An inspection start-up sells patrols to petrochemical plants by the month. Its people now walk the rounds, reading gauges, feeling for hot pumps and sniffing for leaks. It needs a four-wheel inspection robot with a camera head, and its first machines must be at work on clients' sites within the year.

The robot patrols paved plant outdoors, in rain, among pumps and pipe racks. It turns and lines up in narrow aisles, finds its own way, and recharges unattended. If it touches someone, or a button is pressed, it must stop without relying on software. Staff must be able to push a dead robot aside.

The head carries four instruments already chosen: zoom camera, thermal camera, methane laser and lamp. Each is 56 mm square and up to 121 mm long.

The maker is a small machine builder with metal-cutting, sheet-metal, welding, painting and assembly shops. It can buy castings, mouldings, extrusions, forgings, prints, gears, heat treatment and circuit boards nearby.

| Need | Target or limit |
|---|---|
| Volume | 40 a year |
| Build cost | under €60,000 each |
| One-off tooling | under €15,000 in all |
| Hazardous area | Zone 1, gas group IIB, IEC 60079 |
| Weather | rain and splashes |
| Doorways | passes 900 mm, in any pose |
| Turning on the spot | within a 1.4 m circle |
| Height, head at any angle | 1,300 mm at most |
| Lenses, looking level | 800 mm or more above the floor |
| Head's view | all round, 80° up and down |
| Ground clearance | 50 mm or more everywhere |
| Mass | 230 kg at most |
| Speed | 0.8 m/s or more |
| Ramps | 15° |
| Supply | 48 V, 190 W average on patrol |
| Patrol, recharge | 8 h, then 4 h at most |

# The design

**What the plant asks of the wheels**

I size for the full 230 kg, or 2,256 N. On a 15° ramp the robot needs 584 N to climb and about 65 N to roll. On uneven paving a rigid frame may drive on three wheels. With 250 mm tyres that is 649 / 3 × 0.125 = 27 N m a wheel.

Turning in 1.4 m rules out steering like a car. Skid steering is simplest, but the tyres must scrub sideways: 0.8 × 2,256 × 0.36 = 650 N m. Each wheel would then need 650 / (4 × 0.278) × 0.125 = 73 N m, and the robot still couldn't sidestep to a gauge. So all four wheels steer ±90°. The wheelbase is 720 mm and the track 556.

**Keeping an explosion inside**

A pressurised hull needs gas on board and a purge after every opening, and each turning shaft would leak. I choose flameproof chambers. Joints are metal on metal, 12.5 mm or longer, with O-rings beside them against rain. Lids are sized for a 12 bar test.

That pressure shapes the hull. A square chamber round the battery has flat walls about 210 mm wide; at 6 mm thick they would see ½ × 1.2 × (210/6)² = 735 MPa. A 300 mm tube with the same wall sees 1.2 × 147/6 = 29 MPa. The battery therefore stands in a round drum. A box of 12 and 15 mm plate before and behind it holds the electronics, where flat trays are worth the thicker walls. By the first sum their 12 mm sides, 203 mm high, see 172 MPa, but 6061 yields at about 115 beside a weld. Before release they need ribs, thicker plate or a full heat treatment after welding.

**Forty a year, and no patterns**

Cast hull, head and pods would save machining, but their patterns would take the tooling budget. The hull is welded from sawn and laser-cut 6061 plate, tube and bar, and its sealing rims are faced after welding. The head and pods are milled from solid 6061. Round housings are turned from bar. Covers are 2 mm 5052 sheet in flat facets that a press brake can fold. The two rear housings are sintered PA12. The tyres, bonded to turned and milled wheels, are the only parts that need a mould.

**A corner that steers and drives**

The steering axis runs through the middle of the tyre, so drive force doesn't turn the steering. If two wheels carry the robot, each bears 1,128 N. Scrubbing on the spot then takes about 0.8 × 1,128 × 0.03 = 27 N m. A size 20 strain wave reducer of 100:1 gives 40 rated and 82 peak. At the wheel's rated pull of 288 N, its crossed roller bearing sees 288 × 0.318 = 92 N m of tilt, against 187 allowed. The motor's short peaks, 640 N, bring 204, above that rating but far below the 770 that it stands at rest.

Each wheel has a 1.25 N m frameless motor and a 32:1 planetary reducer, which give 36 N m rated and 80 peak. At 75 rpm the robot does 0.98 m/s. The axle's outer 6005 bearing carries 1,128 × 46/27 = 1.9 kN. Across a 15° ramp, 292 N of side force at the tyre can add 292 × 125/27 = 1.4 kN. The sum is half its static rating of about 6.5. A 2 N m brake on the motor holds 64 N m at the wheel.

Steering shafts and axles are 42CrMo4, with ground seats and hardened seal tracks. They pass bronze sleeves that form the flamepaths. The knuckle is milled from a block, because it reaches over the tyre and also houses the middle of the drive.

Suspension would need moving, protected cables at every corner. I leave it out. Two 12 mm cross plates clamp each pair of corners to a bearer under the box. A kerb met at full speed may strike the axle with 9 kN, an estimate still to be tested, which stresses the plates to about 570 MPa. S355 would stay bent, so they are 450 HB wear steel, laser-cut, with holes and dowel slots milled in one set-up.

**Eyes above the pipework**

A turned column lifts the head. The instruments sit in two pods, one at each end of a tilt shaft, which leaves the middle free for the drives. One tilting housing for all four would need a fork and drives outside it.

Pan and tilt must hold still when power is cut. A brake on each would do it, but a single-start worm with a 4.5° lead locks by itself. Motor, belt and worm give 0.2 × 2 × 60 × 0.42 = 10 N m. Swinging about 1.4 kg m² up to 60°/s in 0.3 s takes 5, and on a 15° ramp the head's overhang asks about 6 more; the drive's short peak of 24 covers both. The pods, about 23 kg together, sit 85 mm ahead of the pan axis. Their 19 N m puts 0.7 kN on each pan bearing. Each worm wheel slips on its hub at 30 N m, so a knock doesn't break teeth.

**Power, stopping and leads**

Eight hours at 190 W is 1,520 Wh. The bought 48 V, 40 Ah pack holds 1,920. A wireless receiver under the drum charges it at 12 A, so no contacts are exposed.

The stop button and the bumper's contact edge open a safety relay. It cuts power to all eleven motors and the brakes close. A sprung key position feeds the brakes from a small stand-by battery, so a dead robot can be pushed.

Corner leads run through a rigid conduit, down the hollow steering reducer and along a channel in the knuckle. A slip ring crosses the pan axis. The tilt cables stand in free arches. Outside devices plug into two junction boxes, apart from the charging receiver and the aerials, whose coaxial leads run straight to the radio.

Motors, reducers, bearings, seals, worm wheels, lidar, instruments and electronics are bought, except for three circuit boards of our own design.

**Building and opening it**

1. Weld, face, drill and pressure-test the hull.
2. Build the four corners on the bench.
3. Fill the drum and boxes, and close the box lids.
4. Plug in the corners, then close the cross plates on their dowels.
5. Fit bumper, rails and junction boxes, then the drum lid with its column.
6. Fit covers, lidar and tail.
7. Set on the head, hang and plug in the pods, then fit their face plates with the instruments.

A wheel motor comes off once its can is open. The front hood is clamped under the lidar and reaches under the deck panel behind it, so both must come off first.

**Check against the brief**

| Target | Verdict |
|---|---|
| 40 a year | Served by cutting, folding, welding and printing |
| At work within the year | Not shown: the time for IEC 60079 certification has to be planned with a test house |
| Build cost, tooling | Not costed: quotes and shop hours have to be added up before release; served by having no casting patterns, one mould, and bought drives |
| Zone 1, IIB | To be tested once the box sides are strengthened, with surface temperature and static charge on the PA12 housings. Their tops, about 136 cm² each, exceed the 100 allowed, so they need a dissipative grade or coat. The head's shortest joints, at its slanted sides, have 5 mm of spigot and 3.15 of flange to a screw hole, edge chamfers included: 8.15 against the 8 asked. Their screws sit 5.3 mm from the outer edge; at the 5.5 of the others they would leave 7.97 |
| Rain | To be tested |
| 900 mm doorway | To be checked with the added contact edges; met as drawn: 787 mm over the bumper, 814 at the worst wheel angle |
| 1.4 m circle | To be checked with the added contact edges; met as drawn: 1.23 m |
| Height | Met: 1,121 mm level, 1,145 at the worst tilt |
| Lens height | Met: 894 mm for the lower pair |
| View | Met: endless pan, ±90° tilt; looking steeply down, the robot's own covers hide the ground close by |
| Clearance | Met: 62 mm under the axle housings, 110 under the drum |
| Mass | About 180 kg estimated; to be weighed |
| Speed | Met: 0.98 m/s |
| 15° ramp | Met on torque: 27 of 36 N m; tipping to be tested |
| 48 V, 190 W | Voltage met; the average draw is to be tested on a real round. At full speed brakes take 60 W, computer, radio and inertial unit 73, instruments 22 and rolling 65 × 0.98 = 64: 219 before losses. How long it must stand still is to be worked out, or the brakes need a lower holding current |
| 8 h patrol | Met with a new pack if the draw holds: 79% of it. Aged to 80% it holds 1,536 Wh, with nothing left for cold; when to change it has to be worked out |
| 4 h recharge | 3.3 h at 12 A; the slow end of the charge is to be tested |
| Finds its way, recharges unattended | Lidar and receiver are drawn; both tasks to be tested. The charger's floor coil isn't in the model yet, and must suit the zone it lies in |
| Four instruments | Met: two in each pod, where their 79 mm diagonal has 80 mm of room and their 121 mm length 165 |
| Stop, push by hand | Missed in part: only the front bumper senses a touch, not the flanks, tail or head. Before release, contact edges on all three must open the same relay, and safety-rated sensors fit for Zone 1 must slow the robot before a touch, whichever way it drives, until it stops within the edge's depth. Deeper edges alone don't fit: from full speed down a 15° ramp it runs on at least 0.98² / (2 × 9.81 × (0.8 × cos 15° − sin 15°)) = 95 mm, against the 12 of the bumper's edge and the (900 − 814) / 2 = 43 that the doorway leaves beside each wheel. Button and tow circuits are provided; stopping distance and pushing force to be tested |

The weakest links are two bearings. The steering reducer's stands 770 N m at rest, and the axle lies 0.193 m below it, so it takes about 4 kN there. The axle's outer bearing takes about 6.5 × 27/46 = 3.8 kN. Both are less than the kerb blow. Range sensors must slow the robot before a kerb. None looks sideways, so sideways and diagonal travel is held to 0.3 m/s. Without suspension a wheel can lift on bad ground.

The model doesn't yet have the contact edges on flanks, tail and head or the safety-rated sensors. The sensors' type and fields of view have still to be worked out, and so has the way the edges follow the covers and the turning head.

design.py (build123d, millimetres) builds the pieces and their assembly, and ends with product, the parts list, where each made piece names the folder of its shop programs. Its other words: bodies: what moves as one, the first standing still; joins: how the copies of a body hold; joints: a tree, each at 0 in the pose drawn; stops: copies that meet at the end of a range; couples: gears, screws, belts and cables; followers: pushed along until they touch; rolls: how it runs on the floor; springs: their two ends; cables: drawn only; order: each copy with the way it comes from, and how far; show: about six seconds of the product at work; along: threaded on before the wire is fixed; bends: pressed aside as the other moves; yearly: how many are made in a year; spec: the ratings, loads, sizes and flows of such a product; drives: what moves each axis; tools: tool points with their payload. Part 1 of 6:

FILE: design.py
"""Explosion-protected inspection robot: four steered and driven wheels, a lidar and a twin-pod pan-tilt head.

The nose points to -x and the robot's left side to -y. The origin lies on the floor under the belly drum.
"""
import math
from collections import defaultdict

from build123d import *


# ---------------------------------------------------------------- axes
AXLE_X, STEER_Y, STEER_RANGE = 360, 278, 90
TYRE_D, TYRE_W = 250, 74
PAN_X, TILT_X, TILT_Z, TILT_RANGE = 105, 20, 955, 90
POD_Y = 208

# ---------------------------------------------------------------- standard sizes and fits
PITCH = {3: 0.5, 4: 0.7, 5: 0.8, 6: 1, 8: 1.25, 10: 1.5}  # ISO 261 coarse
CLEAR = {3: 3.4, 4: 4.5, 5: 5.5, 6: 6.6, 8: 9}  # ISO 273 medium
SINK = {3: 6.5, 4: 7.5, 5: 9.5, 6: 11, 8: 15}  # counterbores for ISO 4762
CAP_HEAD = {3: 5.5, 4: 7, 5: 8.5, 6: 10, 8: 13}
KEY_AF = {3: 2.5, 4: 3, 5: 4, 6: 5, 8: 6}
LEAD_IN = 0.5
EDGE_BREAK = 0.3  # on cut edges that a hand meets: chamfered or tumbled, and brushed by hand on sheet and plate too large for the tumbler
# Flameproof joints follow IEC 60079-1, group IIB: metal on metal over 12.5 or more, 8 to a screw hole, gaps under 0.15 (0.3 round a shaft in ball bearings, 0.2 if its chamber is over 2 litres).
# No screw passes a chamber's wall in a clearance hole, and 3 or more of metal stay behind a blind hole.
# Seals lie beside these paths, never in them. Faces and O-rings go in with non-setting grease. The cap screws are of class 12.9; lids are sized for the 12 bar test.
HULL_RUN_ON = 1.5  # pitches that the tapping drill goes past a thread in the drum's floor and the boxes' ends and rims
SLIP = 0.06  # off a spigot that is pushed in by hand; also its flamepath
FLAME_GAP = 0.2  # on the diameter, between a shaft and its sleeve
HEAD_FLAME_GAP, PAN_SLEEVE_PLAY = 0.15, 0.03  # the same in the head's larger chamber, and the play of its bonded sleeve
TIGHT = 0.01  # on a shaft under a bearing, k6
PRESS = 0.08  # on a piece that is pressed in
BOND = 0.05  # play for retaining compound
B6002, B6005, B6006, B608 = (15, 32, 9), (25, 47, 12), (30, 55, 13), (8, 22, 7)  # bore, outside, width
CLIP_25, CLIP_30 = (25, 23.9, 1.2, 1.3), (30, 28.6, 1.5, 1.6)  # DIN 471: shaft, groove, ring, groove width
CLIP_47, CLIP_55 = (47, 49.5, 1.75, 1.85), (55, 58, 2, 2.15)  # DIN 472: bore, groove, ring, groove width
KEY_3, KEY_8, KEY_AXLE = (3, 3, 10, 1.8), (8, 7, 18, 4), (8, 7, 22, 4)  # DIN 6885 A: wide, high, long, seat depth
DOWEL_D, DOWEL_L, DOWEL_TIGHT, DOWEL_FREE = 8, 20, 7.97, 8.1  # ISO 2338, and its reamed holes
PLATE_DOWEL_L, PLATE_DOWEL_FREE, PLATE_DOWEL_SLOT = 16, 8.03, 9  # the same, half in a cross plate: in a hole, or in a slot of this length
PIN_D, PIN_L, PIN_TIGHT, PIN_FREE, PIN_OUT = 4, 10, 3.98, 4.03, 4  # the same, and how far it stands out
CORD, GLAND_DEEP, GLAND_WIDE = 2, 1.55, 2.8  # O-ring cord and its groove
SEAL_OFF = 3  # from the edge of a face to the middle of its groove
CRUSH = 2.8  # chamfer that squeezes an O-ring into the corner of a spigot
FLAT_T, FLAT_SET = 1, 0.8  # thin gaskets, free and squeezed

# ---------------------------------------------------------------- hull
DRUM_D, DRUM_WALL, DRUM_LOW = 300, 6, 110
DRUM_FLOOR_Z, DRUM_FLOOR_T = 128, 15
LID_TOP, LID_T = 644, 14
PLATE = 12
DRUM_RIM_D, DRUM_MOUTH, DRUM_RIM_T, DRUM_PCD, DRUM_SCREWS, DRUM_SCREW_START = 330, 280, 14, 314, 20, 9
LID_WINDOWS = [[(-274, 62), (-162, 62), (-132, 112), (-84, 154), (-204, 154), (-204, 130), (-236, 130), (-274, 92)],
               [(160, 68), (207, 68), (207, 154), (146, 154), (146, 128), (116, 128)]]  # outside the drum's flange
DRUM_RIM_TOP = LID_TOP - LID_T
DRUM_HIGH = DRUM_RIM_TOP - DRUM_RIM_T
DRUM_VENTS = [(x, s * 22) for x in (-100, -60) for s in (1, -1)]  # breathers under the deck
CROSSOVER_Z, CROSSOVER_D, CROSSOVER_ANGLE = 478, 25, 16  # cable ways between drum and boxes
BOX_END, BOX_Y, BOX_LOW, BOX_HIGH = 450, 110, 285, 500
BOX_END_T, BOX_RIM_T, BOX_RIM_PLATE, BOX_LID_T = 15, 17, 20, 11
LID_ROOF, RIB_W, RIB_FRAME, CROSS_RIBS, LONG_RIB = 5, 8, 5, (-70, -23, 23, 70), 35  # the ribs under a box's lid fill the rim's depth
BOX_MOUTH, BOX_LID_X, BOX_SCREW_IN = (193, 435, 88), (171, 457), 6  # flange and screws lie clear of the drum's rim
BOX_IN = BOX_Y - PLATE
BOX_LID_Z = BOX_HIGH + BOX_RIM_T
BOX_LID_TOP = BOX_LID_Z + BOX_LID_T
BOX_MIDDLE, BOX_SCREW_PITCH = sum(BOX_LID_X) / 2, 40
TAIL_FOOT_X, TAIL_WEB_X = BOX_MIDDLE + BOX_SCREW_PITCH, 380
BOX_LID_HOLES = ([(BOX_MIDDLE + k * BOX_SCREW_PITCH, s * (BOX_Y - BOX_SCREW_IN)) for k in range(-3, 4) for s in (1, -1)]
                 + [(x, k * BOX_SCREW_PITCH) for x in (BOX_LID_X[0] + BOX_SCREW_IN, BOX_LID_X[1] - BOX_SCREW_IN) for k in range(-2, 3)])  # 24 M6
PORT_Z, PORT_D, SOCKET_PITCH = 339, 25, 54
SHELL_D, SHELL_L, SHELL_BORE, SHELL_DEEP, SHELL_FLANGE, SOCKET_SEAL_D = 42, 32, 34, 18, 8.5, 37  # the corner socket's shell
INSERT_D, INSERT_L, PLUG_D, PLUG_L, PLUG_TAB = 24, 10, 27, 24, 3  # the corner plug's contact insert, body and tab
GLAND_X, GLAND_Z, GLAND_L = 225, 377, 50
POTTING = (-5, GLAND_L - 6)  # the resin round the cores, from the wall's outside
PANEL_HOLES = [(s * 76, z) for z in (310, 489) for s in (1, -1)]
BUMPER_BOLTS = [(y, 310) for y in (-76, -28, 28, 76)]
PANEL_T, PANEL_Y, PANEL_TOP, PANEL_CORNER, PANEL_BANDS = 6, 105, BOX_HIGH - 1, 30, (142, 44, (330, 386, 442))
BEARER_W, BEARER_H = 90, 30
BEARER_HOLES = [(y, BOX_LOW - BEARER_H / 2) for y in (-78, -30, 30, 78)]
BEARER_DOWELS = [(s * 98, BOX_LOW - BEARER_H / 2) for s in (1, -1)]
NECK_LOW, NECK_HIGH, NECK_Y, NECK_BOLT = 284, 303, 54, 38
NECK_BOLT_Z = (NECK_LOW + NECK_HIGH) / 2
PAD_TOP, CROSS_EAR, EAR_BOLT = 330, 59, 68  # each cross plate has an ear on the steering housing's side block: its top, and its edge and screw from the axis
NECK_BOLTS = [(NECK_BOLT, NECK_BOLT_Z), (-NECK_BOLT, NECK_BOLT_Z), (-EAR_BOLT, PAD_TOP - 9)]
NECK_DOWELS = [(22, NECK_BOLT_Z), (-EAR_BOLT, NECK_BOLT_Z)]
CROSS_EDGE = [(94, 250, 10), (112, 243, 8), (126, 243, 10), (200, 274, 20), (222, NECK_LOW, 20), (STEER_Y + NECK_Y, NECK_LOW, 3), (STEER_Y + NECK_Y, NECK_HIGH, 3),
              (STEER_Y - CROSS_EAR, NECK_HIGH, 3), (STEER_Y - CROSS_EAR, PAD_TOP, 5), (198, PAD_TOP, 10), (BOX_Y + 6, BOX_LOW - 1, 10)]
LIFT_HOLE, LIFT_D = (172, 289), 14  # for a shackle, to lift or tow the robot
RANGER, RANGER_PITCH = (60, 80, 36), 60  # obstacle and drop sensor under each bearer

# ---------------------------------------------------------------- inside the hull
BATTERY_W, BATTERY_H, PAD_T, CLAMP_T = 196, 300, 3, 5
TERMINAL_X, TERMINAL_Y = 60, 55
BATTERY_Z = DRUM_FLOOR_Z + DRUM_FLOOR_T + PAD_T
HOSE_D = 12  # pushed down each rod once the pack is in, to take up its play
ROD_PCD, ROD_L, ROD_IN = BATTERY_W + HOSE_D, 330, 7.5
RECEIVER_D, RECEIVER_T, RECEIVER_PCD = 264, 16, 240
RECEIVER_ENTRY, RECEIVER_POCKET, POCKET_D, POCKET_DEEP = (113, 22), (96, 19), 56, 12  # its line bushing in the floor, over its terminal pocket
TRAY_X, TRAY_Y, TRAY_T, UNIT_FOOT = (195, 433), 85, 5, 3.5
TRAY_Z = BOX_LOW + PLATE
TRAY_HOLES = [(x, s * 42) for x in (203, 346) for s in (1, -1)]
DRIVE_BAY, MAIN_BAY, SMALL_BAY, FUSE_BAY = (263, 66, 124), (275, 0, 148), (395, 24, 62), (405, 67, 44)  # x, y, screw pitch
POWER_BOARD, CONTROL_BOARD, BOARD_T, BOARD_EDGE = (150, 110), (100, 80), 1.6, 5
BOARD_X, BOARD_Z, STANDOFF_H = BOX_MIDDLE, BOX_HIGH, 10  # the boards hang under the lids' ribs
POWER_PLUGS = {"inlet": (-62, 0), "computer": (-20, 46), "relay": (15, 46), "brakes": (50, 46), "control": (-20, -46), "head": (15, -46), "head drives": (50, -46)}
CONTROL_PLUGS = {"supply": (0, 32), "run": (-32, 32), "drive A": (-15, 32), "drive B": (30, 32), "drive C": (0, -32), "drive D": (15, -32), "sensor A": (-30, -32), "sensor B": (-42, -15),
                 "output A": (-42, 20), "output B": (-30, 20), "stop": (-15, -32), "link": (42, 0), "speaker A": (42, 20), "speaker B": (42, -20), "microphone": (30, -32)}

# ---------------------------------------------------------------- covers
SHEET_T, WELD_GAP, SHUT_LINE = 2, 0.06, 0.6
TOP_Z, BELT_Z, BAND_Z, CHIN_Z, ARCH_Z = LID_TOP + SHEET_T, 530, 492, 357, 406
WING_TOP, WING_FOOT, WING_LOW = 419, 388, 364
TOP_Y, LEDGE_Y, SIDE_LEAN = 173, 81.5, 32
NOSE_X, BROW_X, FACET = -557, -292, 72
CHIN_X, CHIN_Y = -530, 169
ARCH_X, CHEEK_X, WING_X, NOTCH_X, TAIL_X, TAIL_TIP, TAIL_END = -437, -297, (-142, 122), 274, 222, 451, 483
NOTCH_Z, TAIL_LIP = 433, 12
LEDGE_SCREWS = [(x, 143) for x in (-220, -44, 131)]
WING_SCREWS_X, WING_SCREW_Z = (-61, 61), 462
NOSE_SCREW_Y, NOSE_SCREW_Z = 70, 428
TAIL_SCREWS = [(x, s * y) for x, y in ((416, 150), (465, 150), (455, 62)) for s in (1, -1)]
TONGUE_X, TONGUE_Y, TONGUE_SCREWS = 190, 74, [(203, 55), (203, -55)]
DECK_Z, DECK_Y, DECK_X = 662, 85, -183
DECK_SCREWS = [(x, s * 59) for x in (-110, -47) for s in (1, -1)]
HUMP_X, HUMP_Y, HUMP_Z, HUMP_WALL = (207, 361, 409), (66, 171), 650, 3
HUMP_BOSSES = [(368, 74), (368, 163)]
AERIAL_X, AERIAL_Y, INLET_Y, BUTTON_AT = 255, 92, 147, (324, 138)
BEACON_AT = (107, -136)  # outside the drum's rim, so that its plug passes the hole
SPEAKER_LEAD_X, SPEAKER_LEAD_D, SPEAKER_LEAD_Y = 175, 15, 27  # a hole for each lead from the pedestal, which passes its plug
STUD_D, FIELD_PLUG = 16, (14, 36, 8)  # M16 x 1.5 under aerials, gas inlet and beacon; M12 x 1 plugs to IEC 61076-2-101: diameter, length, thread
JUNCTION, JUNCTION_AT, JUNCTION_ENTRY, SOCKET_ROW = (160, 75, 50), (86, 198), (20, 18), (-18, 21, 7)  # a box on each shelf; its glands: y, length; its sockets: y, pitch, number
SMA_D, SMA_PITCH, SMA_L = 6.35, 0.706, 8  # the SMA socket under each aerial, IEC 61169-15, 1/4-36 UNS
AERIAL_PLUG, COAX_D = (8, 20, 4), 2.8  # its plug: across flats, length, thread; and the 50 ohm lead
AERIAL = [(26, 0), (26, 8), (22, 10), (22, 64), (25, 65), (25, 79), (23, 80)]  # diameter, height
GAS_INLET = [(22, 0), (22, 7), (17, 8), (17, 44), (15, 45)]
BEACON = [(28, 0), (28, 3), (26, 3), (26, 16), (24, 21), (19, 25), (10, 28)]
MUSHROOM = [(42, 0), (42, 3), (30, 9), (22, 12), (22, 18), (32, 22), (38, 28), (38, 32), (30, 35)]
KEY_KNOB = [(42, 0), (42, 3), (36, 9), (29, 11), (27, 30), (24, 32)]
LIDAR_X, LIDAR_PCD, LIDAR_SCREW_PITCH = -214, 134, 60
PLINTH_D, PLINTH_T, PLINTH_SHOULDER = 152, 14, -235
LIDAR_Z, WINDOW_D, WINDOW_BORE, WINDOW_Z = TOP_Z + PLINTH_T, 112, 105, (670, 733)
LIDAR_D, LIDAR_H, TURRET_BORE, TIE_PCD = 85, 73.5, 87, 97  # a small 16-line unit, with the cap's four tie screws between it and the glass
LIDAR_FOOT_T, LIDAR_FOOT_D, LIDAR_FOOT_PITCH, LIDAR_FOOT_W, TURRET_SEAL_D, TURRET_SINK = 4, 72, 95, 8, 109, 4.5
PEDESTAL_Y, PEDESTAL_TOP, PEDESTAL_FRONT, PEDESTAL_BACK, PEDESTAL_FACET = 84, 821, (-16, 32), (185, 161), 16
PEDESTAL_LOW = TOP_Z + 0.6
PEDESTAL_SCREWS = [(s * x, z) for x, z in ((52, 672), (45, 780)) for s in (1, -1)]  # from the pan axis
VENT_PITCH, VENT_D, SIDE_VENT_Z, FRONT_VENT_Z = 10, 3.5, 678, 700
UPRIGHT_T, UPRIGHT_FEET = 4, [(-40, 61), (40, 61)]
SHELF_Z, SHELF_T, SHELF_BOLTS = 484, 5, [(172, 452), (202, 452)]
SHELF_TAB, SHELF_PAD, SHELF_WINDOW = (158, 216, SHELF_Z - 46), (15, 28), ((12, 100), (178, 255))  # the tab's ends and foot; its pad on the box: thick, high
SHELF_Y = BOX_Y + SHELF_PAD[0]
RAIL, RAIL_WALL, RAIL_Z, RAIL_Y, RAIL_X, RAIL_RETURN = 30, 2, 268, 301, 80, 63
RAIL_POST = SHELF_Z - SHELF_T - RAIL_Z + RAIL / 2
BUMPER_Z, BUMPER_T, BUMPER_LINE, EDGE_W, EDGE_H = 338, 8, [(-572, 182), (-470, 343), (-392, 383)], 12, 22
STRIP_T, EDGE_LEAD = 3, (130, 348.5)  # the strip behind the contact edge, and the hole for its lead
BUMPER_SCREWS = [(-478, y) for y in (-52, 0, 52)]
BRACKET_T, ANGLE_LEG, ANGLE_WALL = 5, 50, 5

# ---------------------------------------------------------------- steering: z from the floor, y outboard from its axis
STEER_D, STEER_SEAM, STEER_TOP = 144, 366, 400
STEER_BORE, STEER_SHAFT_D, STEER_SEAL_D, CAP_ROOF, CAP_SPIGOT = 128, 60, 72, 5, 13
LUG_PCD, LUG_W, LUG_T = 154, 12, 6  # the lugs run down to the pads
PAD_R, PAD_W, PAD_SCREWS = 82, 48, [(s * 17, 310) for s in (1, -1)]
BOSS_Y, BOSS_W, BREATHER_Z = 76, 44, 346
KNUCKLE_W, KNUCKLE_LOW, KNUCKLE_TOP = 76, 259, 275
FOOT_D, FOOT_T, STOP_R = 100, 6, 45
FOOT_PCD, SHAFT_SEAT_Z, SHAFT_PLUG = 70, 294, (10, 10)  # the knuckle's screws; the seat of the reducer's screws, and the plugs behind them
WAVE_D, WAVE_BODY, WAVE_PCD, WAVE_OUT_PCD, WAVE_IN_D, WAVE_IN_PCD = 95, 74, 84, 46, 34, 27.5  # strain wave unit, size 20
WAVE_PILOT, WAVE_PILOT_H = 34, 3  # the recess in its output, H7
STEER_PILOT = WAVE_PILOT - 0.02  # ground with the journal
WAVE_Z = 328  # its flange's seat
WAVE_OUT_Z, WAVE_FLANGE_Z, WAVE_IN_Z = WAVE_Z - 19, WAVE_Z - 8, WAVE_Z + 31.5
STATOR_D, STATOR_RIM, ROTOR_BORE = 70, 67.6, 40  # frameless motors, size 70
STEER_STACK_Z, MOUNT_TOP, TUBE_D, TUBE_BORE, TUBE_Z = 364, 380, 18, 15, (285, 387)
CONDUIT_D, CONDUIT_BORE = 36, 19
CONDUIT_L = STEER_Y - BOX_Y - BOSS_Y
PHASE_PLUG, PHASE_LUG = (24, 7, 13), (8, 2)  # a mated pair: long, wide, high; its lug for an M3: long, thick
TUBE_CENTRE = (0.4, 0.7)  # the chamfer in the cable tube's foot, for a 60 degree centre: wide, deep
TUBE_BUSHING = (287, 303)  # potted: it parts the steering motor's chamber from the knuckle's cable duct

# ---------------------------------------------------------------- wheel drive: z outboard from the tyre's middle, -y up
RING_D, RING_BORE, RING_Z = 112, 76, (-118, -53)
CAN_D, CAN_BORE, CAN_Z = 106, 98, (-214, -128)
CAN_SCREW_Z, CAN_SEAL_Z, PRY_GAP = -133.5, -147, 2
MOTOR_PCD, AXLE_PCD, PLANET_PCD, BRAKE_PCD, LEAD_R = 86, 96, 60, 66, 42.5
LEAD_SLOT, SHIELD_WAY, WHEEL_PLUG_AT = (18, 8), (36.5, 21), (-12, 42.3)  # leads and plugs pass housing and end shield (radius, diameter) to meet beside the brake
PLANET_D, PLANET_L = 72, 46
WHEEL_STACK_Z, SHIELD_Z = -122, (-159, -148)
MOTOR_BEARINGS, AXLE_BEARINGS, SLEEVE_L = (-156, -116), (-52, -25), 15
MOTOR_KEYS, AXLE_KEY_Z, AXLE_END_D, AXLE_END = (-171, -95), -68, 24, -80.5
MOTOR_SEAL_D, MOTOR_SPIGOT_D, MOTOR_FACE, END_FLOAT = 107, 100, -105, 0.3
MOTOR_SEAT = MOTOR_FACE + 0.5  # the floor of the knuckle's recess
HUB_Z, HUB_PILOT, HUB_PCD, HUB_CAP_D = 10, 50, 32, 46
CAP_SEAL_Z, CAP_GLAND = 21.5, 1.75  # the hub cap's O-ring is squeezed by a tenth, and lets go at about 60 N
CAP_LEAD, CAP_LEAD_ANGLE = 2, 15  # the cap's lead-in for that ring, to ISO 3601-2
RIM_D, RIM_BORE, DISC_Z, DISH_Z, PETAL_Z, SPOKES = 208, 192, 6, 27, 15, 5
WINDOW_EDGE, PETAL_EDGE, SPOKE_R, PETAL_OPEN = [(52, 7), (100, 38)], [(25, 0), (54, 19), (100, 18)], 94, 68
TREAD_DEEP, TREAD_GAP, TREAD_BLOCKS, TREAD_ROWS, SHOULDER = 3, 4, 40, 4, 5  # square blocks
KNUCKLE_BACK = [(RING_Z[0], 186), (-91, 213, 12), (-91, 240), (-54, KNUCKLE_TOP)]
CHANNEL, CHANNEL_W = [(-44, 263), (-74, 235), (-76, 178), (-84, 178)], 12
LEAD_WAY, MOTOR_BUSHING_L = (44.5, 10, 32), 14  # from the motor to the channel: radius, diameter, depth; and its potted bushing
COVER_EDGE = [(-100, 169, 6), (-55, 169, 6), (-55, 239, 6), (-26, 263, 3), (-26, 273, 3), (-53, 273, 6), (-89, 239, 6), (-89, 211, 6), (-100, 200, 6)]
COVER_HOLES = [(-92, 190), (-62, 205), (-32, 267)]

# ---------------------------------------------------------------- head
COLUMN_BORE, COLUMN_PILOT, COLUMN_PCD, COLUMN_SEAL_D, SOCKET_D, SOCKET_LOW = 24, 34, 52, 87, 60, 792
WAIST_D, WAIST_Z = 60, (672, 778)  # of the column
NECK_PLUG_D, NECK_PLUG_L, NECK_SOCKET_L, NECK_INSERT = 26, 16, 24, (21, 8)  # the head plugs in as it is set on the column
DOWEL_IN, DOWEL_R, NECK_SCREW_Z = 11, 20, 826  # the dowel takes the pan torque
NECK_D, NECK_SEAM, PAN_FLANGE_D, PAN_FLANGE_Z = 92, 832, 113, 858
PAN_PCD, HUB_SPIGOT, HEAD_SHAFT_D, HEAD_SHAFT_BORE = 102, 70, 30, 16
HEAD_LOW, HEAD_SEAM, HEAD_FLOOR, HEAD_HIGH, HEAD_TOP = 872, 877, 886, 1044, 1052
HEAD_SPIGOT, HEAD_LAND = HEAD_FLOOR - HEAD_SEAM, 5  # floor and top enter the housing; the land lies between flange and O-ring
HEAD_EDGE, HEAD_WALL, SIDE_WALL = [(-64, 76), (-52, 88), (131, 88), (187, 56)], 11, 13
HEAD_NOSE, SIDE_Y, HEAD_BACK = HEAD_EDGE[0][0], HEAD_EDGE[1][1], HEAD_EDGE[-1][0]
HEAD_SCREWS = [(x, s * y) for x, y in [(-58.5, 28), *[(x, 82.5) for x in (-40, 14, 80, 122)], (157, 67), (181.5, 28)] for s in (1, -1)]
FRONT_T, FRONT_MOUTH, FRONT_BOARD_Z, FRONT_SEAL = 14, (106, 86), 963, 120
FRONT_SCREWS = [(s * 42, FRONT_BOARD_Z + t * 52) for s in (1, -1) for t in (1, -1)]  # driven through plugged holes in the back wall
HEAD_LID_X, HEAD_LID_D, HEAD_LID_T, HEAD_MOUTH, HEAD_LID_PCD, HEAD_LID_SCREWS = 47, 168, 8, 136, 154, 6
PAN_BEARINGS, PAN_WHEEL_Z, SPINDLE_TOP = (843, 871), 907, 918
MODULE, WHEEL_TEETH, WORM_D, WHEEL_FACE, WHEEL_HUB, BACKLASH = 1.25, 60, 16, 12, 8, 0.12
HOB_OVER = 2  # the wheel's hob is larger than the worm by so much in radius
SLIP_HUB_D, SLIP_BORE, SLIP_RING_W, SLIP_GRIP = 44, 46, 16, 0.05  # each wheel sits on a tolerance ring
SLIP_FLANGE_D, SLIP_WASHER_T = SLIP_BORE + 5, 1.2  # the wheel lies between the hub's flange and a washer
WORM_CENTRES = (MODULE * WHEEL_TEETH + WORM_D) / 2
WORM_LEAD, WORM_ANGLE, WORM_L = math.pi * MODULE, math.degrees(math.atan(MODULE / WORM_D)), 24
CHEEK_IN, CHEEK_OUT, BRACKET_FOOT, BRACKET_BACK = 22, 32, PAN_WHEEL_Z - HEAD_FLOOR, TILT_Z - WORM_CENTRES - HEAD_FLOOR
BELT_C, BELT_W, PULLEY_X, PULLEY_TEETH = 48.6, 9, 35, (20, 40)  # GT2 belt of 158
SERVO_W, SERVO_L, SERVO_PITCH, SERVO_PILOT = 42, 60, 31, 22  # NEMA 17 face
KEEPER_T, KEEPER_HOLES, SHIM_T = 2.5, [(s * 9, t * 13) for s in (1, -1) for t in (1, -1)], 0.5
BRACKET_TOP, BRACKET_ROOM, BRACKET_SINK, BRACKET_FEET, BRACKET_BACKS = 17, 12, 4.5, [(-12, -17.5), (12, -17.5)], [(0, -10), (0, 10)]
BRIDGE_Y, BRIDGE_H, SLIP_PITCH, ENCODER_PITCH = 62, 40, 36, 61
ENCODER_D, ENCODER_T, MOTOR_ENCODER_D = 38, 7, 24
SWITCH_BAY = (-21, 56, 50)  # x, y, screw pitch
TRUNNION_D, TRUNNION_END, TRUNNION_FLANGE, TRUNNION_PCD, TILT_BEARING = 74, 116, 92, 83, 90
TRUNNION_IN, TILT_STOP_R, TILT_STOP, STOP_SLOT = 75, 33, 92, (4.4, 4)  # a pin in each trunnion runs in a slot of the pod's hub
TILT_SHAFT_END, POD_KEY_Y, POD_PCD, POD_PILOT, SHAFT_SLOT = 165, 132, 50, 40, (-40, 36, 11)
TILT_SOCKET_L, CROSS_SINK = 50, 8  # each socket is cemented in past the hole of the hub's cross screw, and shuts it off from the head
POD_PLUG_L, POD_INSERT, ARCH_SPAN = 14, (12.5, 7), 95

# ---------------------------------------------------------------- pods: from the tilt axis, y outboard
POD_W, POD_H, POD_R = 124, 244, 24
FACE_X, POD_SEAM, EAR_BACK, POD_BACK, POD_GROOVE = -92, -65, -42, 88, 4
EAR_AT, EAR_R, EAR_ROOT = (-67, 133), 33, 84
EAR_TAPER, EAR_CROWN = 20, (125, 180, 215)  # its back tapers in flat facets, along its slope and at these angles round its crown
PORT_PITCH, PORT_RING_D, PORT_RING_T, PORT_PCD, PORT_CLEAR, THERMAL_CLEAR = 122, 116, 8, 104, 60, 50
POD_BORE, REAR_BORE, POD_ROOM_X, FACE_POCKET_X, GLASS_D, GLASS_T = 86, 90, 30, -79, 72, 8
FACE_SPIGOT, FACE_ROOM, EAR_SLOT, POD_SEAT = 8, 80, (7, 16), 3.2
FACE_SCREWS, FACE_SINK = [(s * 45, t * 86) for s in (1, -1) for t in (1, -1)], 6.5  # M6, under the rings
EAR_RING_D, EAR_CLEAR = 60, 24
EAR_THREAD, EAR_PITCH, EAR_SPIGOT, EAR_TAPPED = 32, 1, 4.8, 6.5  # the ring screws in over its window, M32 x 1 with thread locker
EAR_SEAT, EAR_SEAT_DEEP, EAR_SENSOR_L, EAR_RELIEF_D, EAR_RELIEF_W = EAR_THREAD - EAR_PITCH, 10, 12, 30.4, 1.5
REAR_COVER_T, REAR_DISH, REAR_SEAL_Z = 6, 70, -8
SENSOR_W, SLED_T, SLED_W, SLED_SCREWS, SENSOR_SCREWS = 56, 3, 32, [(-8, 15), (8, 15)], (30, 70)
WIPER_AT, WIPER_L, WIPER_PARK, WIPER_SWEEP = (28, -3), 66, 8, 60
WIPER_NOSE, WIPER_FLANGE, WIPER_FEET = 10, 3, [(7, 13), (7, -13)]  # its motor's flange fits one way only, which sets the park angle
# The wiper is drawn about its shaft, with y along the arm and z away from the window.
WIPER_GLASS, BLADE_H, WIPER_PRESS = FACE_POCKET_X - FACE_X + PORT_RING_T, 6, 0.05  # the spring alone lays the lip on the glass
WIPER_HUB, ARM_T, ARM_H, ARM_TAIL = ((-14, 17), 14, (22.5, 32.5)), 6, 5, (-13, 35.5)  # hub: y, width, z
WIPER_BORE, WIPER_FORK, ARM_PIVOT, PIVOT_D, PIVOT_TIGHT, PIVOT_FREE, WIPER_LIFT = 4.02, 12, (13, 29), 2, 1.98, 2.03, 6.7
FORK_W = ARM_T + 0.2
SPRING_Y, SPRING_Z, SPRING_D, SPRING_WIRE, SPRING_COILS, SPRING_FREE = -9, (25.5, 37), 4, 0.4, 10, 19  # 3.6 N, which is 1.5 N at the blade

PX, NX, PY, NY, PZ, NZ = (1, 0, 0), (-1, 0, 0), (0, 1, 0), (0, -1, 0), (0, 0, 1), (0, 0, -1)
UP, DOWN = (Align.CENTER, Align.CENTER, Align.MIN), (Align.CENTER, Align.CENTER, Align.MAX)
CUT = Mode.SUBTRACT


# ================================================================ features
def facing(point, way):
    return Plane(point, z_dir=way).location


def circle_of(d, n, z=0, start=0, centre=(0, 0)):
    turns = [math.radians(start + k * 360 / n) for k in range(n)]
    return [(centre[0] + d / 2 * math.cos(a), centre[1] + d / 2 * math.sin(a), z) for a in turns]


def radial(d, n, z, start):
    """Points round a cylinder, each with the way out."""
    return [(p, (2 * p[0] / d, 2 * p[1] / d, 0)) for p in circle_of(d, n, z, start)]


def at_x(x, points):
    return [(x, p[0], p[1]) for p in points]


def at_y(y, points):
    return [(p[0], y, p[1]) for p in points]


def at_z(z, points):
    return [(p[0], p[1], z) for p in points]


def both_sides(half):
    """An outline that is symmetric about y = 0, from its half on +y."""
    return half + [(p[0], -p[1], *p[2:]) for p in reversed(half) if p[1]]


def sunk(points, way, depth):
    return [tuple(Vector(p) - Vector(way) * depth) for p in points]


def holes(points, way, d, depth, lead_in=0):
    """Holes from the points on a face that looks along way."""
    with Locations(*[facing(p, way) for p in points]):
        Cylinder(d / 2, depth, align=DOWN, mode=CUT)
        if lead_in:
            Cone(d / 2, d / 2 + lead_in, lead_in, align=DOWN, mode=CUT)


def tapped(points, way, m, depth, run_on=2):
    """Blind threads, with the tapping drill's run-on and point."""
    core, deep = m - PITCH[m], depth + run_on * PITCH[m]
    holes(points, way, m, depth)
    holes(points, way, core, deep)
    with Locations(*[facing(p, way) for p in sunk(points, way, deep)]):
        Cone(0, core / 2, core / 2 * math.tan(math.radians(20)), align=DOWN, mode=CUT)


def counterbored(points, way, m, sink, depth):
    holes(points, way, CLEAR[m], depth)
    holes(points, way, SINK[m], sink)


def countersunk(points, way, m, depth):
    """For ISO 10642."""
    holes(points, way, CLEAR[m], depth, lead_in=(2.24 * m - CLEAR[m]) / 2)


def outline(points, plane=Plane.XY):
    """A sketch through (u, v) corners; a third number rounds that corner."""
    with BuildSketch(plane) as shape:
        Polygon(*[p[:2] for p in points], align=None)
        for u, v, radius in [p for p in points if len(p) > 2]:
            fillet(shape.vertices().sort_by_distance((u, v, 0))[0], radius)
    return shape.sketch


def prism(points, plane, length, mode=Mode.ADD):
    extrude(outline(points, plane), amount=length, dir=plane.z_dir, mode=mode)


def disc(d, low, high, mode=Mode.ADD, centre=(0, 0)):
    with Locations((*centre, low)):
        Cylinder(d / 2, high - low, align=UP, mode=mode)


def block(xs, ys, zs, mode=Mode.ADD):
    with Locations((min(xs), min(ys), min(zs))):
        Box(*[abs(b - a) for a, b in (xs, ys, zs)], align=Align.MIN, mode=mode)


def slot(centre, way, along, length, width, depth):
    """A round-ended pocket of that length over all."""
    with BuildSketch(Plane(centre, x_dir=along, z_dir=way)) as shape:
        SlotOverall(length, width)
    extrude(shape.sketch, amount=-depth, mode=CUT)


def keyseat(z, shaft_d, key, way=PX):
    slot(Vector(way) * shaft_d / 2 + Vector(0, 0, z), way, PZ, key[2], key[0], key[3])


def keyway(bore_d, key, low, high, side=1):
    block((0, side * (bore_d / 2 + key[1] - key[3] + 0.3)), (-key[0] / 2, key[0] / 2), (low, high), CUT)


def grown(shape, by):
    """A sketch's face with its edge moved out."""
    return Face(shape.face().outer_wire().offset_2d(by))


def seal_groove(line, way):
    """An O-ring's groove along the edge of a sketch, in a face that looks along way."""
    extrude(grown(line, GLAND_WIDE / 2) - grown(line, -GLAND_WIDE / 2), amount=GLAND_DEEP, dir=-Vector(way), mode=CUT)


def section(outer, inner=()):
    """Half section of a turned piece as (radius, z), from (diameter, z) corners with z rising; square outside corners get a lead-in."""
    inner = list(inner) or [(0, outer[0][1]), (0, outer[-1][1])]
    corners, points = [Vector(d / 2, z) for d, z in list(outer) + inner[::-1]], []
    for before, here, after in zip(corners[-1:] + corners, corners, corners[1:] + corners[:1]):
        a, b = here - before, after - here
        if here.X and min(a.length, b.length) >= 2 and a.normalized().cross(b.normalized()).Z > 0.999:
            points += [here - a.normalized() * LEAD_IN, here + b.normalized() * LEAD_IN]
        else:
            points.append(here)
    return [(p.X, p.Y) for p in points]


def steps(start, *lands):
    """Corners of a stepped diameter: each land is (diameter, z of its end)."""
    points = []
    for d, end in lands:
        points += [(d, start), (d, end)]
        start = end
    return points


def turned(half_section):
    revolve(outline(half_section, Plane.XZ), Axis.Z)


def normal_of(corners):
    return sum((a.cross(b) for a, b in zip(corners, corners[1:] + corners[:1])), Vector()).normalized()


def shared_edge(one, other):
    """The edge of each face along which the two meet, or None."""
    for i, (a, b) in enumerate(zip(one, one[1:] + one[:1])):
        way = (b - a).normalized()
        for j, (c, d) in enumerate(zip(other, other[1:] + other[:1])):
            low, high = sorted((p - a).dot(way) for p in (c, d))
            if max((p - a).cross(way).length for p in (c, d)) < 0.01 and min(high, (b - a).length) - max(low, 0) > 1:
                return i, j


def bend_radius(t):
    return t if t < 5 else 1.5 * t


def folded(faces, t, inside, seams=(), edge_break=0):
    """Folded sheet from the corners of its outer faces. Each face is bent from the first earlier one that
    it meets; inside is a point behind the first. Edges stand back from the faces of seams, each given with its gap, to an open corner.
    edge_break: the chamfer on its cut edges; the root of a weld stays square."""
    faces, seams = [[Vector(p) for p in face] for face in faces], [([Vector(p) for p in face], gap) for face, gap in seams]
    if normal_of(faces[0]).dot(Vector(inside) - faces[0][0]) > 0:
        faces[0].reverse()
    edge = lambda face, i: (face[(i + 1) % len(face)] - face[i]).normalized()

    def fold(face, i, other, j):
        """The angle between two faces, and 1 if the outside is convex there."""
        n, into = normal_of(face), normal_of(other).cross(edge(other, j))
        return math.acos(max(-1, min(1, -n.cross(edge(face, i)).dot(into)))), 1 if into.dot(n) < 0 else -1

    back, bends = [[0] * len(face) for face in faces], []
    broken_at = [[(0, t)] * len(face) for face in faces]  # depths under the outer face
    for k, face in enumerate(faces):
        if k:
            parent = next(p for p in range(k) if shared_edge(faces[p], face))
            i, j = shared_edge(faces[parent], face)
            if edge(faces[parent], i).dot(edge(face, j)) > 0:
                face.reverse()
                i, j = shared_edge(faces[parent], face)
            angle, convex = fold(faces[parent], i, face, j)
            radius = bend_radius(t) + t * (convex > 0)
            back[parent][i] = back[k][j] = radius * math.tan(angle / 2)
            broken_at[parent][i] = broken_at[k][j] = ()
            bends.append((parent, i, k, j, angle, convex, radius))
        for other, gap in seams:
            if (met := shared_edge(face, other)) and not back[k][met[0]]:
                angle, convex = fold(face, met[0], other, met[1])
                back[k][met[0]] = gap + (t * math.tan(angle / 2) if convex > 0 else 0)
                if gap == WELD_GAP:
                    broken_at[k][met[0]] = (0 if convex > 0 else t,)
    flats, solids = [], []
    for face, offsets, depths in zip(faces, back, broken_at):
        n, flat = normal_of(face), []
        for i, corner in enumerate(face):
            a, b = n.cross(edge(face, i - 1 if i else len(face) - 1)), n.cross(edge(face, i))
            c = a.dot(b)
            flat.append(corner + (a * (offsets[i - 1] - c * offsets[i]) + b * (offsets[i] - c * offsets[i - 1])) / (1 - c * c))
        flats.append(flat)
        panel = Solid.extrude(Face(Wire.make_polygon(flat)), n * -t)
        if edge_break:
            middles = [(a + b) / 2 - n * depth for a, b, both in zip(flat, flat[1:] + flat[:1], depths) for depth in both]
            panel = panel.chamfer(edge_break, None, [panel.edges().sort_by_distance(middle)[0] for middle in middles])
        solids.append(panel)
    for parent, i, k, j, angle, convex, radius in bends:
        way, n, start = edge(faces[parent], i), normal_of(faces[parent]), flats[parent][i]
        spans = [sorted((flat[e % len(flat)] - start).dot(way) for e in (m, m + 1)) for flat, m in ((flats[parent], i), (flats[k], j))]
        a, b = start + way * max(s[0] for s in spans), start + way * min(s[1] for s in spans)
        strip = Face(Wire.make_polygon([a, b, b - n * t, a - n * t]))
        solids.append(Solid.revolve(strip, math.degrees(angle), Axis(a - n * radius * convex, way * convex)))
    return solids[0].fuse(*solids[1:], tol=1e-4).clean()


def flipped(faces):
    return [[(x, -y, z) for x, y, z in face] for face in faces]


# ================================================================ hull: a welded drum with a box before and behind it
def box_plate(low, high, half_width, end):
    """A level plate of a box, scalloped to the drum."""
    block((0, end), (-half_width, half_width), (low, high))
    disc(DRUM_D, low, high, CUT)


def box_mouth(z, by=0):
    near, far, y = BOX_MOUTH
    return outline(both_sides([(near - by, y + by, 8 + by), (far + by, y + by, 8 + by)]), Plane.XY.offset(z))


def board_holes(size, centre=(0, 0)):
    return [(centre[0] + s * (size[0] / 2 - BOARD_EDGE), centre[1] + t * (size[1] / 2 - BOARD_EDGE)) for s in (1, -1) for t in (1, -1)]


def bay_holes(bay, side=1):
    return [(bay[0] + s * bay[2] / 2, side * bay[1]) for s in (1, -1)]


def drum_screws(z):
    return circle_of(DRUM_PCD, DRUM_SCREWS, z, DRUM_SCREW_START)


CROSSOVERS = [way for turn in (-CROSSOVER_ANGLE, 0, CROSSOVER_ANGLE) for way in radial(DRUM_D, 2, CROSSOVER_Z, turn)]


def make_drum_shell():
    with BuildPart() as shell:
        disc(DRUM_D, DRUM_LOW, DRUM_HIGH)
        disc(DRUM_D - 2 * DRUM_WALL, DRUM_LOW, DRUM_HIGH, CUT)
        chamfer(shell.edges().group_by(Axis.Z)[0], LEAD_IN)
        for point, way in CROSSOVERS:
            holes([point], way, CROSSOVER_D, 2 * DRUM_WALL)
    return shell.part


def make_drum_floor():
    with BuildPart() as floor:
        disc(DRUM_D - 2 * DRUM_WALL - 0.1, 0, DRUM_FLOOR_T)
        tapped(circle_of(ROD_PCD, 4, DRUM_FLOOR_T), PZ, 8, ROD_IN + 0.5, HULL_RUN_ON)
        tapped(circle_of(RECEIVER_PCD, 4, 0, 45), NZ, 5, 9.3, HULL_RUN_ON)
        holes(at_z(DRUM_FLOOR_T, [RECEIVER_ENTRY]), PZ, 20, DRUM_FLOOR_T)  # M20 x 1.5 cable entry
    return floor.part


def round_line(d, z):
    with BuildSketch(Plane.XY.offset(z)) as line:
        Circle(d / 2)
    return line.sketch


def drum_seal_line(z):
    return round_line(DRUM_MOUTH + 2 * SEAL_OFF, z)


def make_drum_rim():
    """Faced after welding. The flamepath is the 20 of flange outside the O-ring."""
    with BuildPart() as rim:
        disc(DRUM_RIM_D, 0, DRUM_RIM_T)
        disc(DRUM_MOUTH, 0, DRUM_RIM_T, CUT)
        seal_groove(drum_seal_line(DRUM_RIM_T), PZ)
        holes(drum_screws(DRUM_RIM_T), PZ, 6, DRUM_RIM_T)
    return rim.part


SPEAKER_LEADS = [(SPEAKER_LEAD_X, k * SPEAKER_LEAD_Y) for k in (-1, 0, 1)]


def make_drum_lid():
    """Closes the drum, and carries the column, the lidar, the aerials and the covers."""
    edge = [(BROW_X + 6, 96, 6), (BROW_X + FACET + 2, TOP_Y - 7, 6), (TAIL_X - 3, TOP_Y - 7), (TAIL_X - 3, 160), (AERIAL_X + 16, 160, 6),
            (AERIAL_X + 16, 77, 6), (TAIL_X - 3, 77)]
    with BuildPart() as lid:
        prism(both_sides(edge), Plane.XY.offset(-LID_T), LID_T)
        countersunk(drum_screws(0), PZ, 6, LID_T)
        holes([(PAN_X, 0, 0)], PZ, COLUMN_PILOT + 0.4, LID_T)
        holes(circle_of(COLUMN_PCD, 4, 0, 45, (PAN_X, 0)), PZ, CLEAR[8], LID_T)
        holes([(LIDAR_X, 0, 0)], PZ, 40, LID_T)
        holes(at_z(0, SPEAKER_LEADS), PZ, SPEAKER_LEAD_D, LID_T)
        tapped(circle_of(LIDAR_PCD, 4, 0, 45, (LIDAR_X, 0)) + at_z(0, DECK_SCREWS), PZ, 4, 8.5)
        holes(at_z(0, TONGUE_SCREWS), PZ, 4, LID_T)
        tapped(at_z(0, both_sides(LEDGE_SCREWS) + both_sides([(PAN_X + x, y) for x, y in UPRIGHT_FEET])), PZ, 5, 8)
        holes(at_z(0, DRUM_VENTS), PZ, 12, LID_T)
        holes(at_z(0, both_sides([(AERIAL_X, AERIAL_Y)]) + [(AERIAL_X, INLET_Y), BEACON_AT]), PZ, STUD_D, LID_T)
        for window in LID_WINDOWS:
            for s in (1, -1):
                prism([(x, s * y, 7) for x, y in window], Plane.XY.offset(-LID_T), LID_T, CUT)
    return lid.part


def make_box_floor():
    with BuildPart() as floor:
        box_plate(0, PLATE, BOX_IN, BOX_END - BOX_END_T)
        tapped(at_z(PLATE, TRAY_HOLES), PZ, 4, 6.5)
    return floor.part


def make_box_side():
    """Lies about its own middle plane, with +y outside. The screw holes are blind, so that the box stays tight."""
    start, y = math.sqrt((DRUM_D / 2) ** 2 - BOX_IN ** 2), PLATE / 2
    with BuildPart() as side:
        block((start, BOX_END), (-y, y), (BOX_LOW, BOX_HIGH))
        outer = side.edges().group_by(Axis.Y)[-1]
        chamfer([outer.sort_by(Axis.Z)[0], outer.sort_by(Axis.X)[-1]], EDGE_BREAK)
        holes([(AXLE_X, y, PORT_Z)], PY, PORT_D, PLATE, LEAD_IN)
        tapped([(AXLE_X + s * SOCKET_PITCH / 2, y, PORT_Z) for s in (1, -1)], PY, 4, 6.6)
        holes([(GLAND_X, y, GLAND_Z)], PY, 20, PLATE)  # M20 x 1.5 cable entry
    return side.part


def make_mirrored_box_side():
    with BuildPart() as side:
        add(make_box_side())
        mirror(about=Plane.XZ, mode=Mode.REPLACE)
    return side.part


def make_shelf_pad():
    """Welded on a box's side, it takes the shelf's screws, which so stay out of the chamber's wall."""
    thick, high = SHELF_PAD
    with BuildPart() as pad:
        block(SHELF_TAB[:2], (-high / 2, high / 2), (0, thick))
        tapped([(x, 0, thick) for x, _ in SHELF_BOLTS], PZ, 5, 9)
    return pad.part


def make_box_end():
    with BuildPart() as end:
        block((-BOX_END_T, 0), (-BOX_IN, BOX_IN), (BOX_LOW, BOX_HIGH))
        tapped(at_x(0, sorted(set(PANEL_HOLES + BUMPER_BOLTS))), PX, 6, 8.6, HULL_RUN_ON)
    return end.part

def make_box_rim(edge_break=EDGE_BREAK):
    """Faced after welding, up to a step before the drum. The flamepath is the 17 of flange outside the O-ring."""
    with BuildPart() as rim:
        box_plate(0, BOX_RIM_PLATE, BOX_Y, BOX_LID_X[1])
        block((BOX_LID_X[0] - 1, BOX_LID_X[1]), (-BOX_Y, BOX_Y), (BOX_RIM_T, BOX_RIM_PLATE), CUT)
        if edge_break:
            faced = rim.edges().filter_by_position(Axis.Z, BOX_RIM_T - 0.1, BOX_RIM_T + 0.1).sort_by(Axis.X)[1:]
            chamfer([*faced, rim.edges().group_by(Axis.Z)[0].sort_by(Axis.X)[-1]], edge_break)
        extrude(box_mouth(0), amount=BOX_RIM_T, dir=PZ, mode=CUT)
        seal_groove(box_mouth(BOX_RIM_T, SEAL_OFF), PZ)
        tapped(at_z(BOX_RIM_T, BOX_LID_HOLES), PZ, 6, 10.6, HULL_RUN_ON)
    return rim.part


def between_ribs(low, high, ribs):
    edges = [low + RIB_FRAME, *[at + s * RIB_W / 2 for at in ribs for s in (-1, 1)], high - RIB_FRAME]
    return list(zip(edges[::2], edges[1::2]))


def make_box_lid():
    """Its ribs reach down into the mouth, and carry the board. At 12 bar it bulges 0.45, the flange stays shut, and no screw takes over 9 kN; their threads bear 13."""
    near, far, y = BOX_MOUTH
    with BuildPart() as lid:
        prism(both_sides([(x, BOX_Y, 4) for x in BOX_LID_X]), Plane.XY, BOX_LID_T)
        extrude(box_mouth(0, -1), amount=BOX_RIM_T, dir=NZ)
        with BuildSketch(Plane.XY.offset(-BOX_RIM_T)):
            for x0, x1 in between_ribs(near + 1, far - 1, [BOX_MIDDLE + u for u in CROSS_RIBS]):
                for y0, y1 in between_ribs(1 - y, y - 1, (-LONG_RIB, LONG_RIB)):
                    with Locations((x0, y0)):
                        RectangleRounded(x1 - x0, y1 - y0, 8, align=Align.MIN)
        extrude(amount=BOX_RIM_T + BOX_LID_T - LID_ROOF, mode=CUT)
        holes(at_z(BOX_LID_T, BOX_LID_HOLES), PZ, CLEAR[6], BOX_LID_T)
        tapped(at_z(-BOX_RIM_T, board_holes(POWER_BOARD, (BOARD_X, 0)) + board_holes(CONTROL_BOARD, (BOARD_X, 0))), NZ, 3, 7)
    return lid.part


def ranger_screws(z):
    return circle_of(RANGER_PITCH, 2, z, 90)


def make_bearer():
    """Its two faces and its dowel holes are cut after welding, from the axis of the corner sockets' ports."""
    with BuildPart() as bearer:
        block((-BEARER_W / 2, BEARER_W / 2), (-BOX_Y, BOX_Y), (BOX_LOW - BEARER_H, BOX_LOW))
        for s in (1, -1):
            tapped(at_x(s * BEARER_W / 2, BEARER_HOLES), (s, 0, 0), 8, 20)
            holes(at_x(s * BEARER_W / 2, BEARER_DOWELS), (s, 0, 0), DOWEL_TIGHT, PLATE_DOWEL_L / 2 + 1)
        tapped(ranger_screws(BOX_LOW - BEARER_H), NZ, 5, 11)
    return bearer.part


def on_necks(points):
    """Points of a steering housing's side, at both ends of a cross plate."""
    return [(s * (STEER_Y + y), z) for y, z in points for s in (1, -1)]


DOWEL_SLOTS, DOWEL_HOLES = [at_x(PLATE / 2, [bearer] + on_necks([neck])) for bearer, neck in zip(BEARER_DOWELS, NECK_DOWELS)]


def make_cross_plate(edge_break=EDGE_BREAK):
    """Two of these carry the left and the right steering housing between them. They spring back from a blow of 9 kN at the axle, which stresses them to 570 MPa.
    Of each pair of dowels one stands in a reamed hole and the other in a slot that points at it, so that their distance may scatter."""
    with BuildPart() as plate:
        prism(CROSS_EDGE + [(-y, z, r) for y, z, r in reversed(CROSS_EDGE)], Plane.YZ.offset(-PLATE / 2), PLATE)
        holes(at_x(PLATE / 2, BEARER_HOLES + on_necks(NECK_BOLTS)), PX, CLEAR[8], PLATE)
        holes(DOWEL_HOLES, PX, PLATE_DOWEL_FREE, PLATE)
        for centre in DOWEL_SLOTS:
            slot(centre, PX, PY, PLATE_DOWEL_SLOT, PLATE_DOWEL_FREE, PLATE)
        holes(at_x(PLATE / 2, [(s * LIFT_HOLE[0], LIFT_HOLE[1]) for s in (1, -1)]), PX, LIFT_D, PLATE)
        if edge_break:
            chamfer(plate.faces().filter_by(Axis.X).edges(), edge_break)
    return plate.part


def make_rear_panel():
    half = [(PANEL_Y, BOX_LOW, 3), (PANEL_Y, PANEL_TOP - PANEL_CORNER, 3), (PANEL_Y - PANEL_CORNER + 8, PANEL_TOP, 3)]
    wide, high, levels = PANEL_BANDS
    with BuildPart() as panel:
        prism(half + [(-y, z, r) for y, z, r in reversed(half)], Plane.YZ, PANEL_T)
        with BuildSketch(Plane.YZ.offset(PANEL_T)):
            with Locations(*[(0, z + 8) for z in levels]):
                RectangleRounded(wide, high, 5.5)
        extrude(amount=-1.5, mode=CUT)
        holes(at_x(PANEL_T, PANEL_HOLES), PX, CLEAR[6], PANEL_T)
    return panel.part


def make_tray():
    with BuildPart() as tray:
        prism(both_sides([(x, TRAY_Y, 8) for x in TRAY_X]), Plane.XY, TRAY_T)
        holes(at_z(TRAY_T, TRAY_HOLES), PZ, CLEAR[4], TRAY_T)
        holes(at_z(TRAY_T, bay_holes(MAIN_BAY) + [p for bay in (DRIVE_BAY, SMALL_BAY, FUSE_BAY) for s in (1, -1) for p in bay_holes(bay, s)]), PZ, 4, TRAY_T)
    return tray.part


def make_battery_pad():
    with BuildPart() as pad:
        with BuildSketch():
            RectangleRounded(BATTERY_W, BATTERY_W, 12)
            RectangleRounded(BATTERY_W - 60, BATTERY_W - 60, 12, mode=CUT)
        extrude(amount=PAD_T)
    return pad.part


def make_battery_clamp():
    with BuildPart() as clamp:
        with BuildSketch():
            for turn in (0, 90):
                SlotCenterToCenter(ROD_PCD, 32, rotation=turn)
        extrude(amount=CLAMP_T)
        holes(circle_of(ROD_PCD, 4, CLAMP_T), PZ, CLEAR[8], CLAMP_T)
    return clamp.part


# ================================================================ covers, drawn on the right side
def side_y(z):
    return TOP_Y + (TOP_Z - z) * math.tan(math.radians(SIDE_LEAN))


def tail_z(x):
    return TOP_Z - (x - TAIL_X) * (TOP_Z - BELT_Z) / (TAIL_END - TAIL_X)


def chin_x(z):
    return NOSE_X + (BAND_Z - z) * (CHIN_X - NOSE_X) / (BAND_Z - CHIN_Z)


BELT_Y, WING_Y = side_y(BELT_Z), side_y(WING_TOP)
TUCK = WING_FOOT - WING_LOW  # the wing's foot turns in at 45 degrees
TUCK_X = [x + (to - x) * TUCK / (WING_Y - BELT_Y) for x, to in zip(WING_X, (CHEEK_X, NOTCH_X))]
SIDE_WAY = (0, math.cos(math.radians(SIDE_LEAN)), math.sin(math.radians(SIDE_LEAN)))
TAIL_WAY = tuple(Vector(TOP_Z - BELT_Z, 0, TAIL_END - TAIL_X).normalized())
CHIN_WAY = tuple(Vector(CHIN_Z - BAND_Z, 0, NOSE_X - CHIN_X).normalized())
WING_SCREWS = [(x, side_y(WING_SCREW_Z), WING_SCREW_Z) for x in WING_SCREWS_X]
NOSE_SCREWS = [(chin_x(NOSE_SCREW_Z), s * NOSE_SCREW_Y, NOSE_SCREW_Z) for s in (1, -1)]
CENTRE = (0, 0, 450)


def on_tail(points):
    return [(x, y, tail_z(x)) for x, y in points]


def across(*corners):
    """A face that spans the robot, from its corners on the right."""
    return list(corners) + [(x, -y, z) for x, y, z in reversed(corners)]


def cover_faces():
    brow, brow_side = (BROW_X, TOP_Y - FACET, TOP_Z), (BROW_X + FACET, TOP_Y, TOP_Z)
    nose, nose_side = (NOSE_X, BELT_Y - FACET, BELT_Z), (NOSE_X + FACET, BELT_Y, BELT_Z)
    band, band_side = (*nose[:2], BAND_Z), (*nose_side[:2], BAND_Z)
    chin, chin_side = (CHIN_X, CHIN_Y, CHIN_Z), (CHIN_X + BELT_Y - CHIN_Y, BELT_Y, CHIN_Z)
    cheek, arch = (CHEEK_X, BELT_Y, BELT_Z), (CHEEK_X, BELT_Y, ARCH_Z)
    notch, notch_foot = (NOTCH_X, BELT_Y, BELT_Z), (NOTCH_X, BELT_Y, NOTCH_Z)
    tail, tip, end = (TAIL_X, TOP_Y, TOP_Z), (TAIL_TIP, BELT_Y, BELT_Z), (TAIL_END, TOP_Y, BELT_Z)
    tip_foot, end_foot = (*tip[:2], BELT_Z - TAIL_LIP), (*end[:2], BELT_Z - TAIL_LIP)
    top, foot = [[(x, WING_Y, z) for x in WING_X] for z in (WING_TOP, WING_FOOT)]
    low = [(x, WING_Y - TUCK, WING_LOW) for x in TUCK_X]
    pair = lambda face: [face, *flipped([face])]
    return {
        "bonnet": [across(nose, brow), *pair([nose, nose_side, brow_side, brow]),
                   across((BROW_X, LEDGE_Y - 0.3, TOP_Z), (LIDAR_X + PLINTH_D / 2, LEDGE_Y - 0.3, TOP_Z))],
        "nose": [across(band, nose), *pair([band, band_side, nose_side, nose]),
                 *pair([nose_side, band_side, chin_side, (ARCH_X, BELT_Y, CHIN_Z), (ARCH_X, BELT_Y, ARCH_Z), arch, cheek]),
                 *pair([cheek, arch, low[0], foot[0], top[0]])],
        "chin": [across(chin, band), *pair([chin, chin_side, band_side, band])],
        "side": [[brow_side, nose_side, cheek, top[0], top[1], notch, tip, tail],
                 [(BROW_X, LEDGE_Y, TOP_Z), brow, brow_side, tail, (TAIL_X, LEDGE_Y, TOP_Z)], [tail, tip, end],
                 [top[0], foot[0], foot[1], top[1]], [foot[0], low[0], low[1], foot[1]]],
        "tail cheek": [[notch, notch_foot, tip_foot, tip], [top[1], foot[1], low[1], notch_foot, notch], [tip, tip_foot, end_foot, end]],
    }


def cover(name, edge_break):
    """Bonnet, nose and chin are welded into the hood; a side cover is welded to its tail cheek."""
    faces, in_hood = cover_faces(), lambda piece: piece in ("bonnet", "nose", "chin")
    seams = [(face, WELD_GAP if in_hood(other) == in_hood(name) else SHUT_LINE) for other in faces if other != name for face in faces[other] + flipped(faces[other])]
    return folded(faces[name], SHEET_T, CENTRE, seams, edge_break)


def make_bonnet(edge_break=EDGE_BREAK):
    with BuildPart() as bonnet:
        add(cover("bonnet", edge_break))
        holes([(LIDAR_X, 0, TOP_Z)], PZ, 40, SHEET_T)
        holes(circle_of(LIDAR_PCD, 4, TOP_Z, 45, (LIDAR_X, 0)), PZ, CLEAR[5], SHEET_T)
    return bonnet.part


def make_nose(edge_break=EDGE_BREAK):
    with BuildPart() as nose:
        add(cover("nose", edge_break))
    return nose.part


def make_chin(edge_break=EDGE_BREAK):
    with BuildPart() as chin:
        add(cover("chin", edge_break))
        holes(NOSE_SCREWS, CHIN_WAY, CLEAR[5], SHEET_T)
    return chin.part


def make_right_side_cover(edge_break=EDGE_BREAK):
    with BuildPart() as side:
        add(cover("side", edge_break))
        holes(at_z(TOP_Z, LEDGE_SCREWS), PZ, CLEAR[5], SHEET_T)
        holes(WING_SCREWS, SIDE_WAY, CLEAR[5], SHEET_T)
    return side.part


def make_left_side_cover(edge_break=EDGE_BREAK):
    with BuildPart() as side:
        add(make_right_side_cover(edge_break))
        mirror(about=Plane.XZ, mode=Mode.REPLACE)
        holes(at_z(TOP_Z, [BEACON_AT]), PZ, STUD_D + 1, SHEET_T)
    return side.part


def make_right_tail_cheek(edge_break=EDGE_BREAK):
    with BuildPart() as cheek:
        add(cover("tail cheek", edge_break))
    return cheek.part


def make_left_tail_cheek(edge_break=EDGE_BREAK):
    with BuildPart() as cheek:
        add(make_right_tail_cheek(edge_break))
        mirror(about=Plane.XZ, mode=Mode.REPLACE)
    return cheek.part


def make_tail_deck(edge_break=EDGE_BREAK):
    y, notch = TOP_Y - 1, 350
    half = on_tail([(TAIL_X, TONGUE_Y), (notch, TONGUE_Y), (notch, 163), (TAIL_X + 1, 163), (TAIL_X + 1, y), (TAIL_END, y)])
    with BuildPart() as deck:
        add(folded([across(*half), across((TONGUE_X, TONGUE_Y, TOP_Z), half[0]), across(half[-1], (TAIL_END, y, BELT_Z - TAIL_LIP))], SHEET_T, CENTRE, edge_break=edge_break))
        holes(on_tail(TAIL_SCREWS), TAIL_WAY, CLEAR[4], SHEET_T)
        holes(on_tail(both_sides(HUMP_BOSSES)), TAIL_WAY, CLEAR[3], SHEET_T)
        holes(at_z(TOP_Z, TONGUE_SCREWS), PZ, CLEAR[4], SHEET_T)
    return deck.part
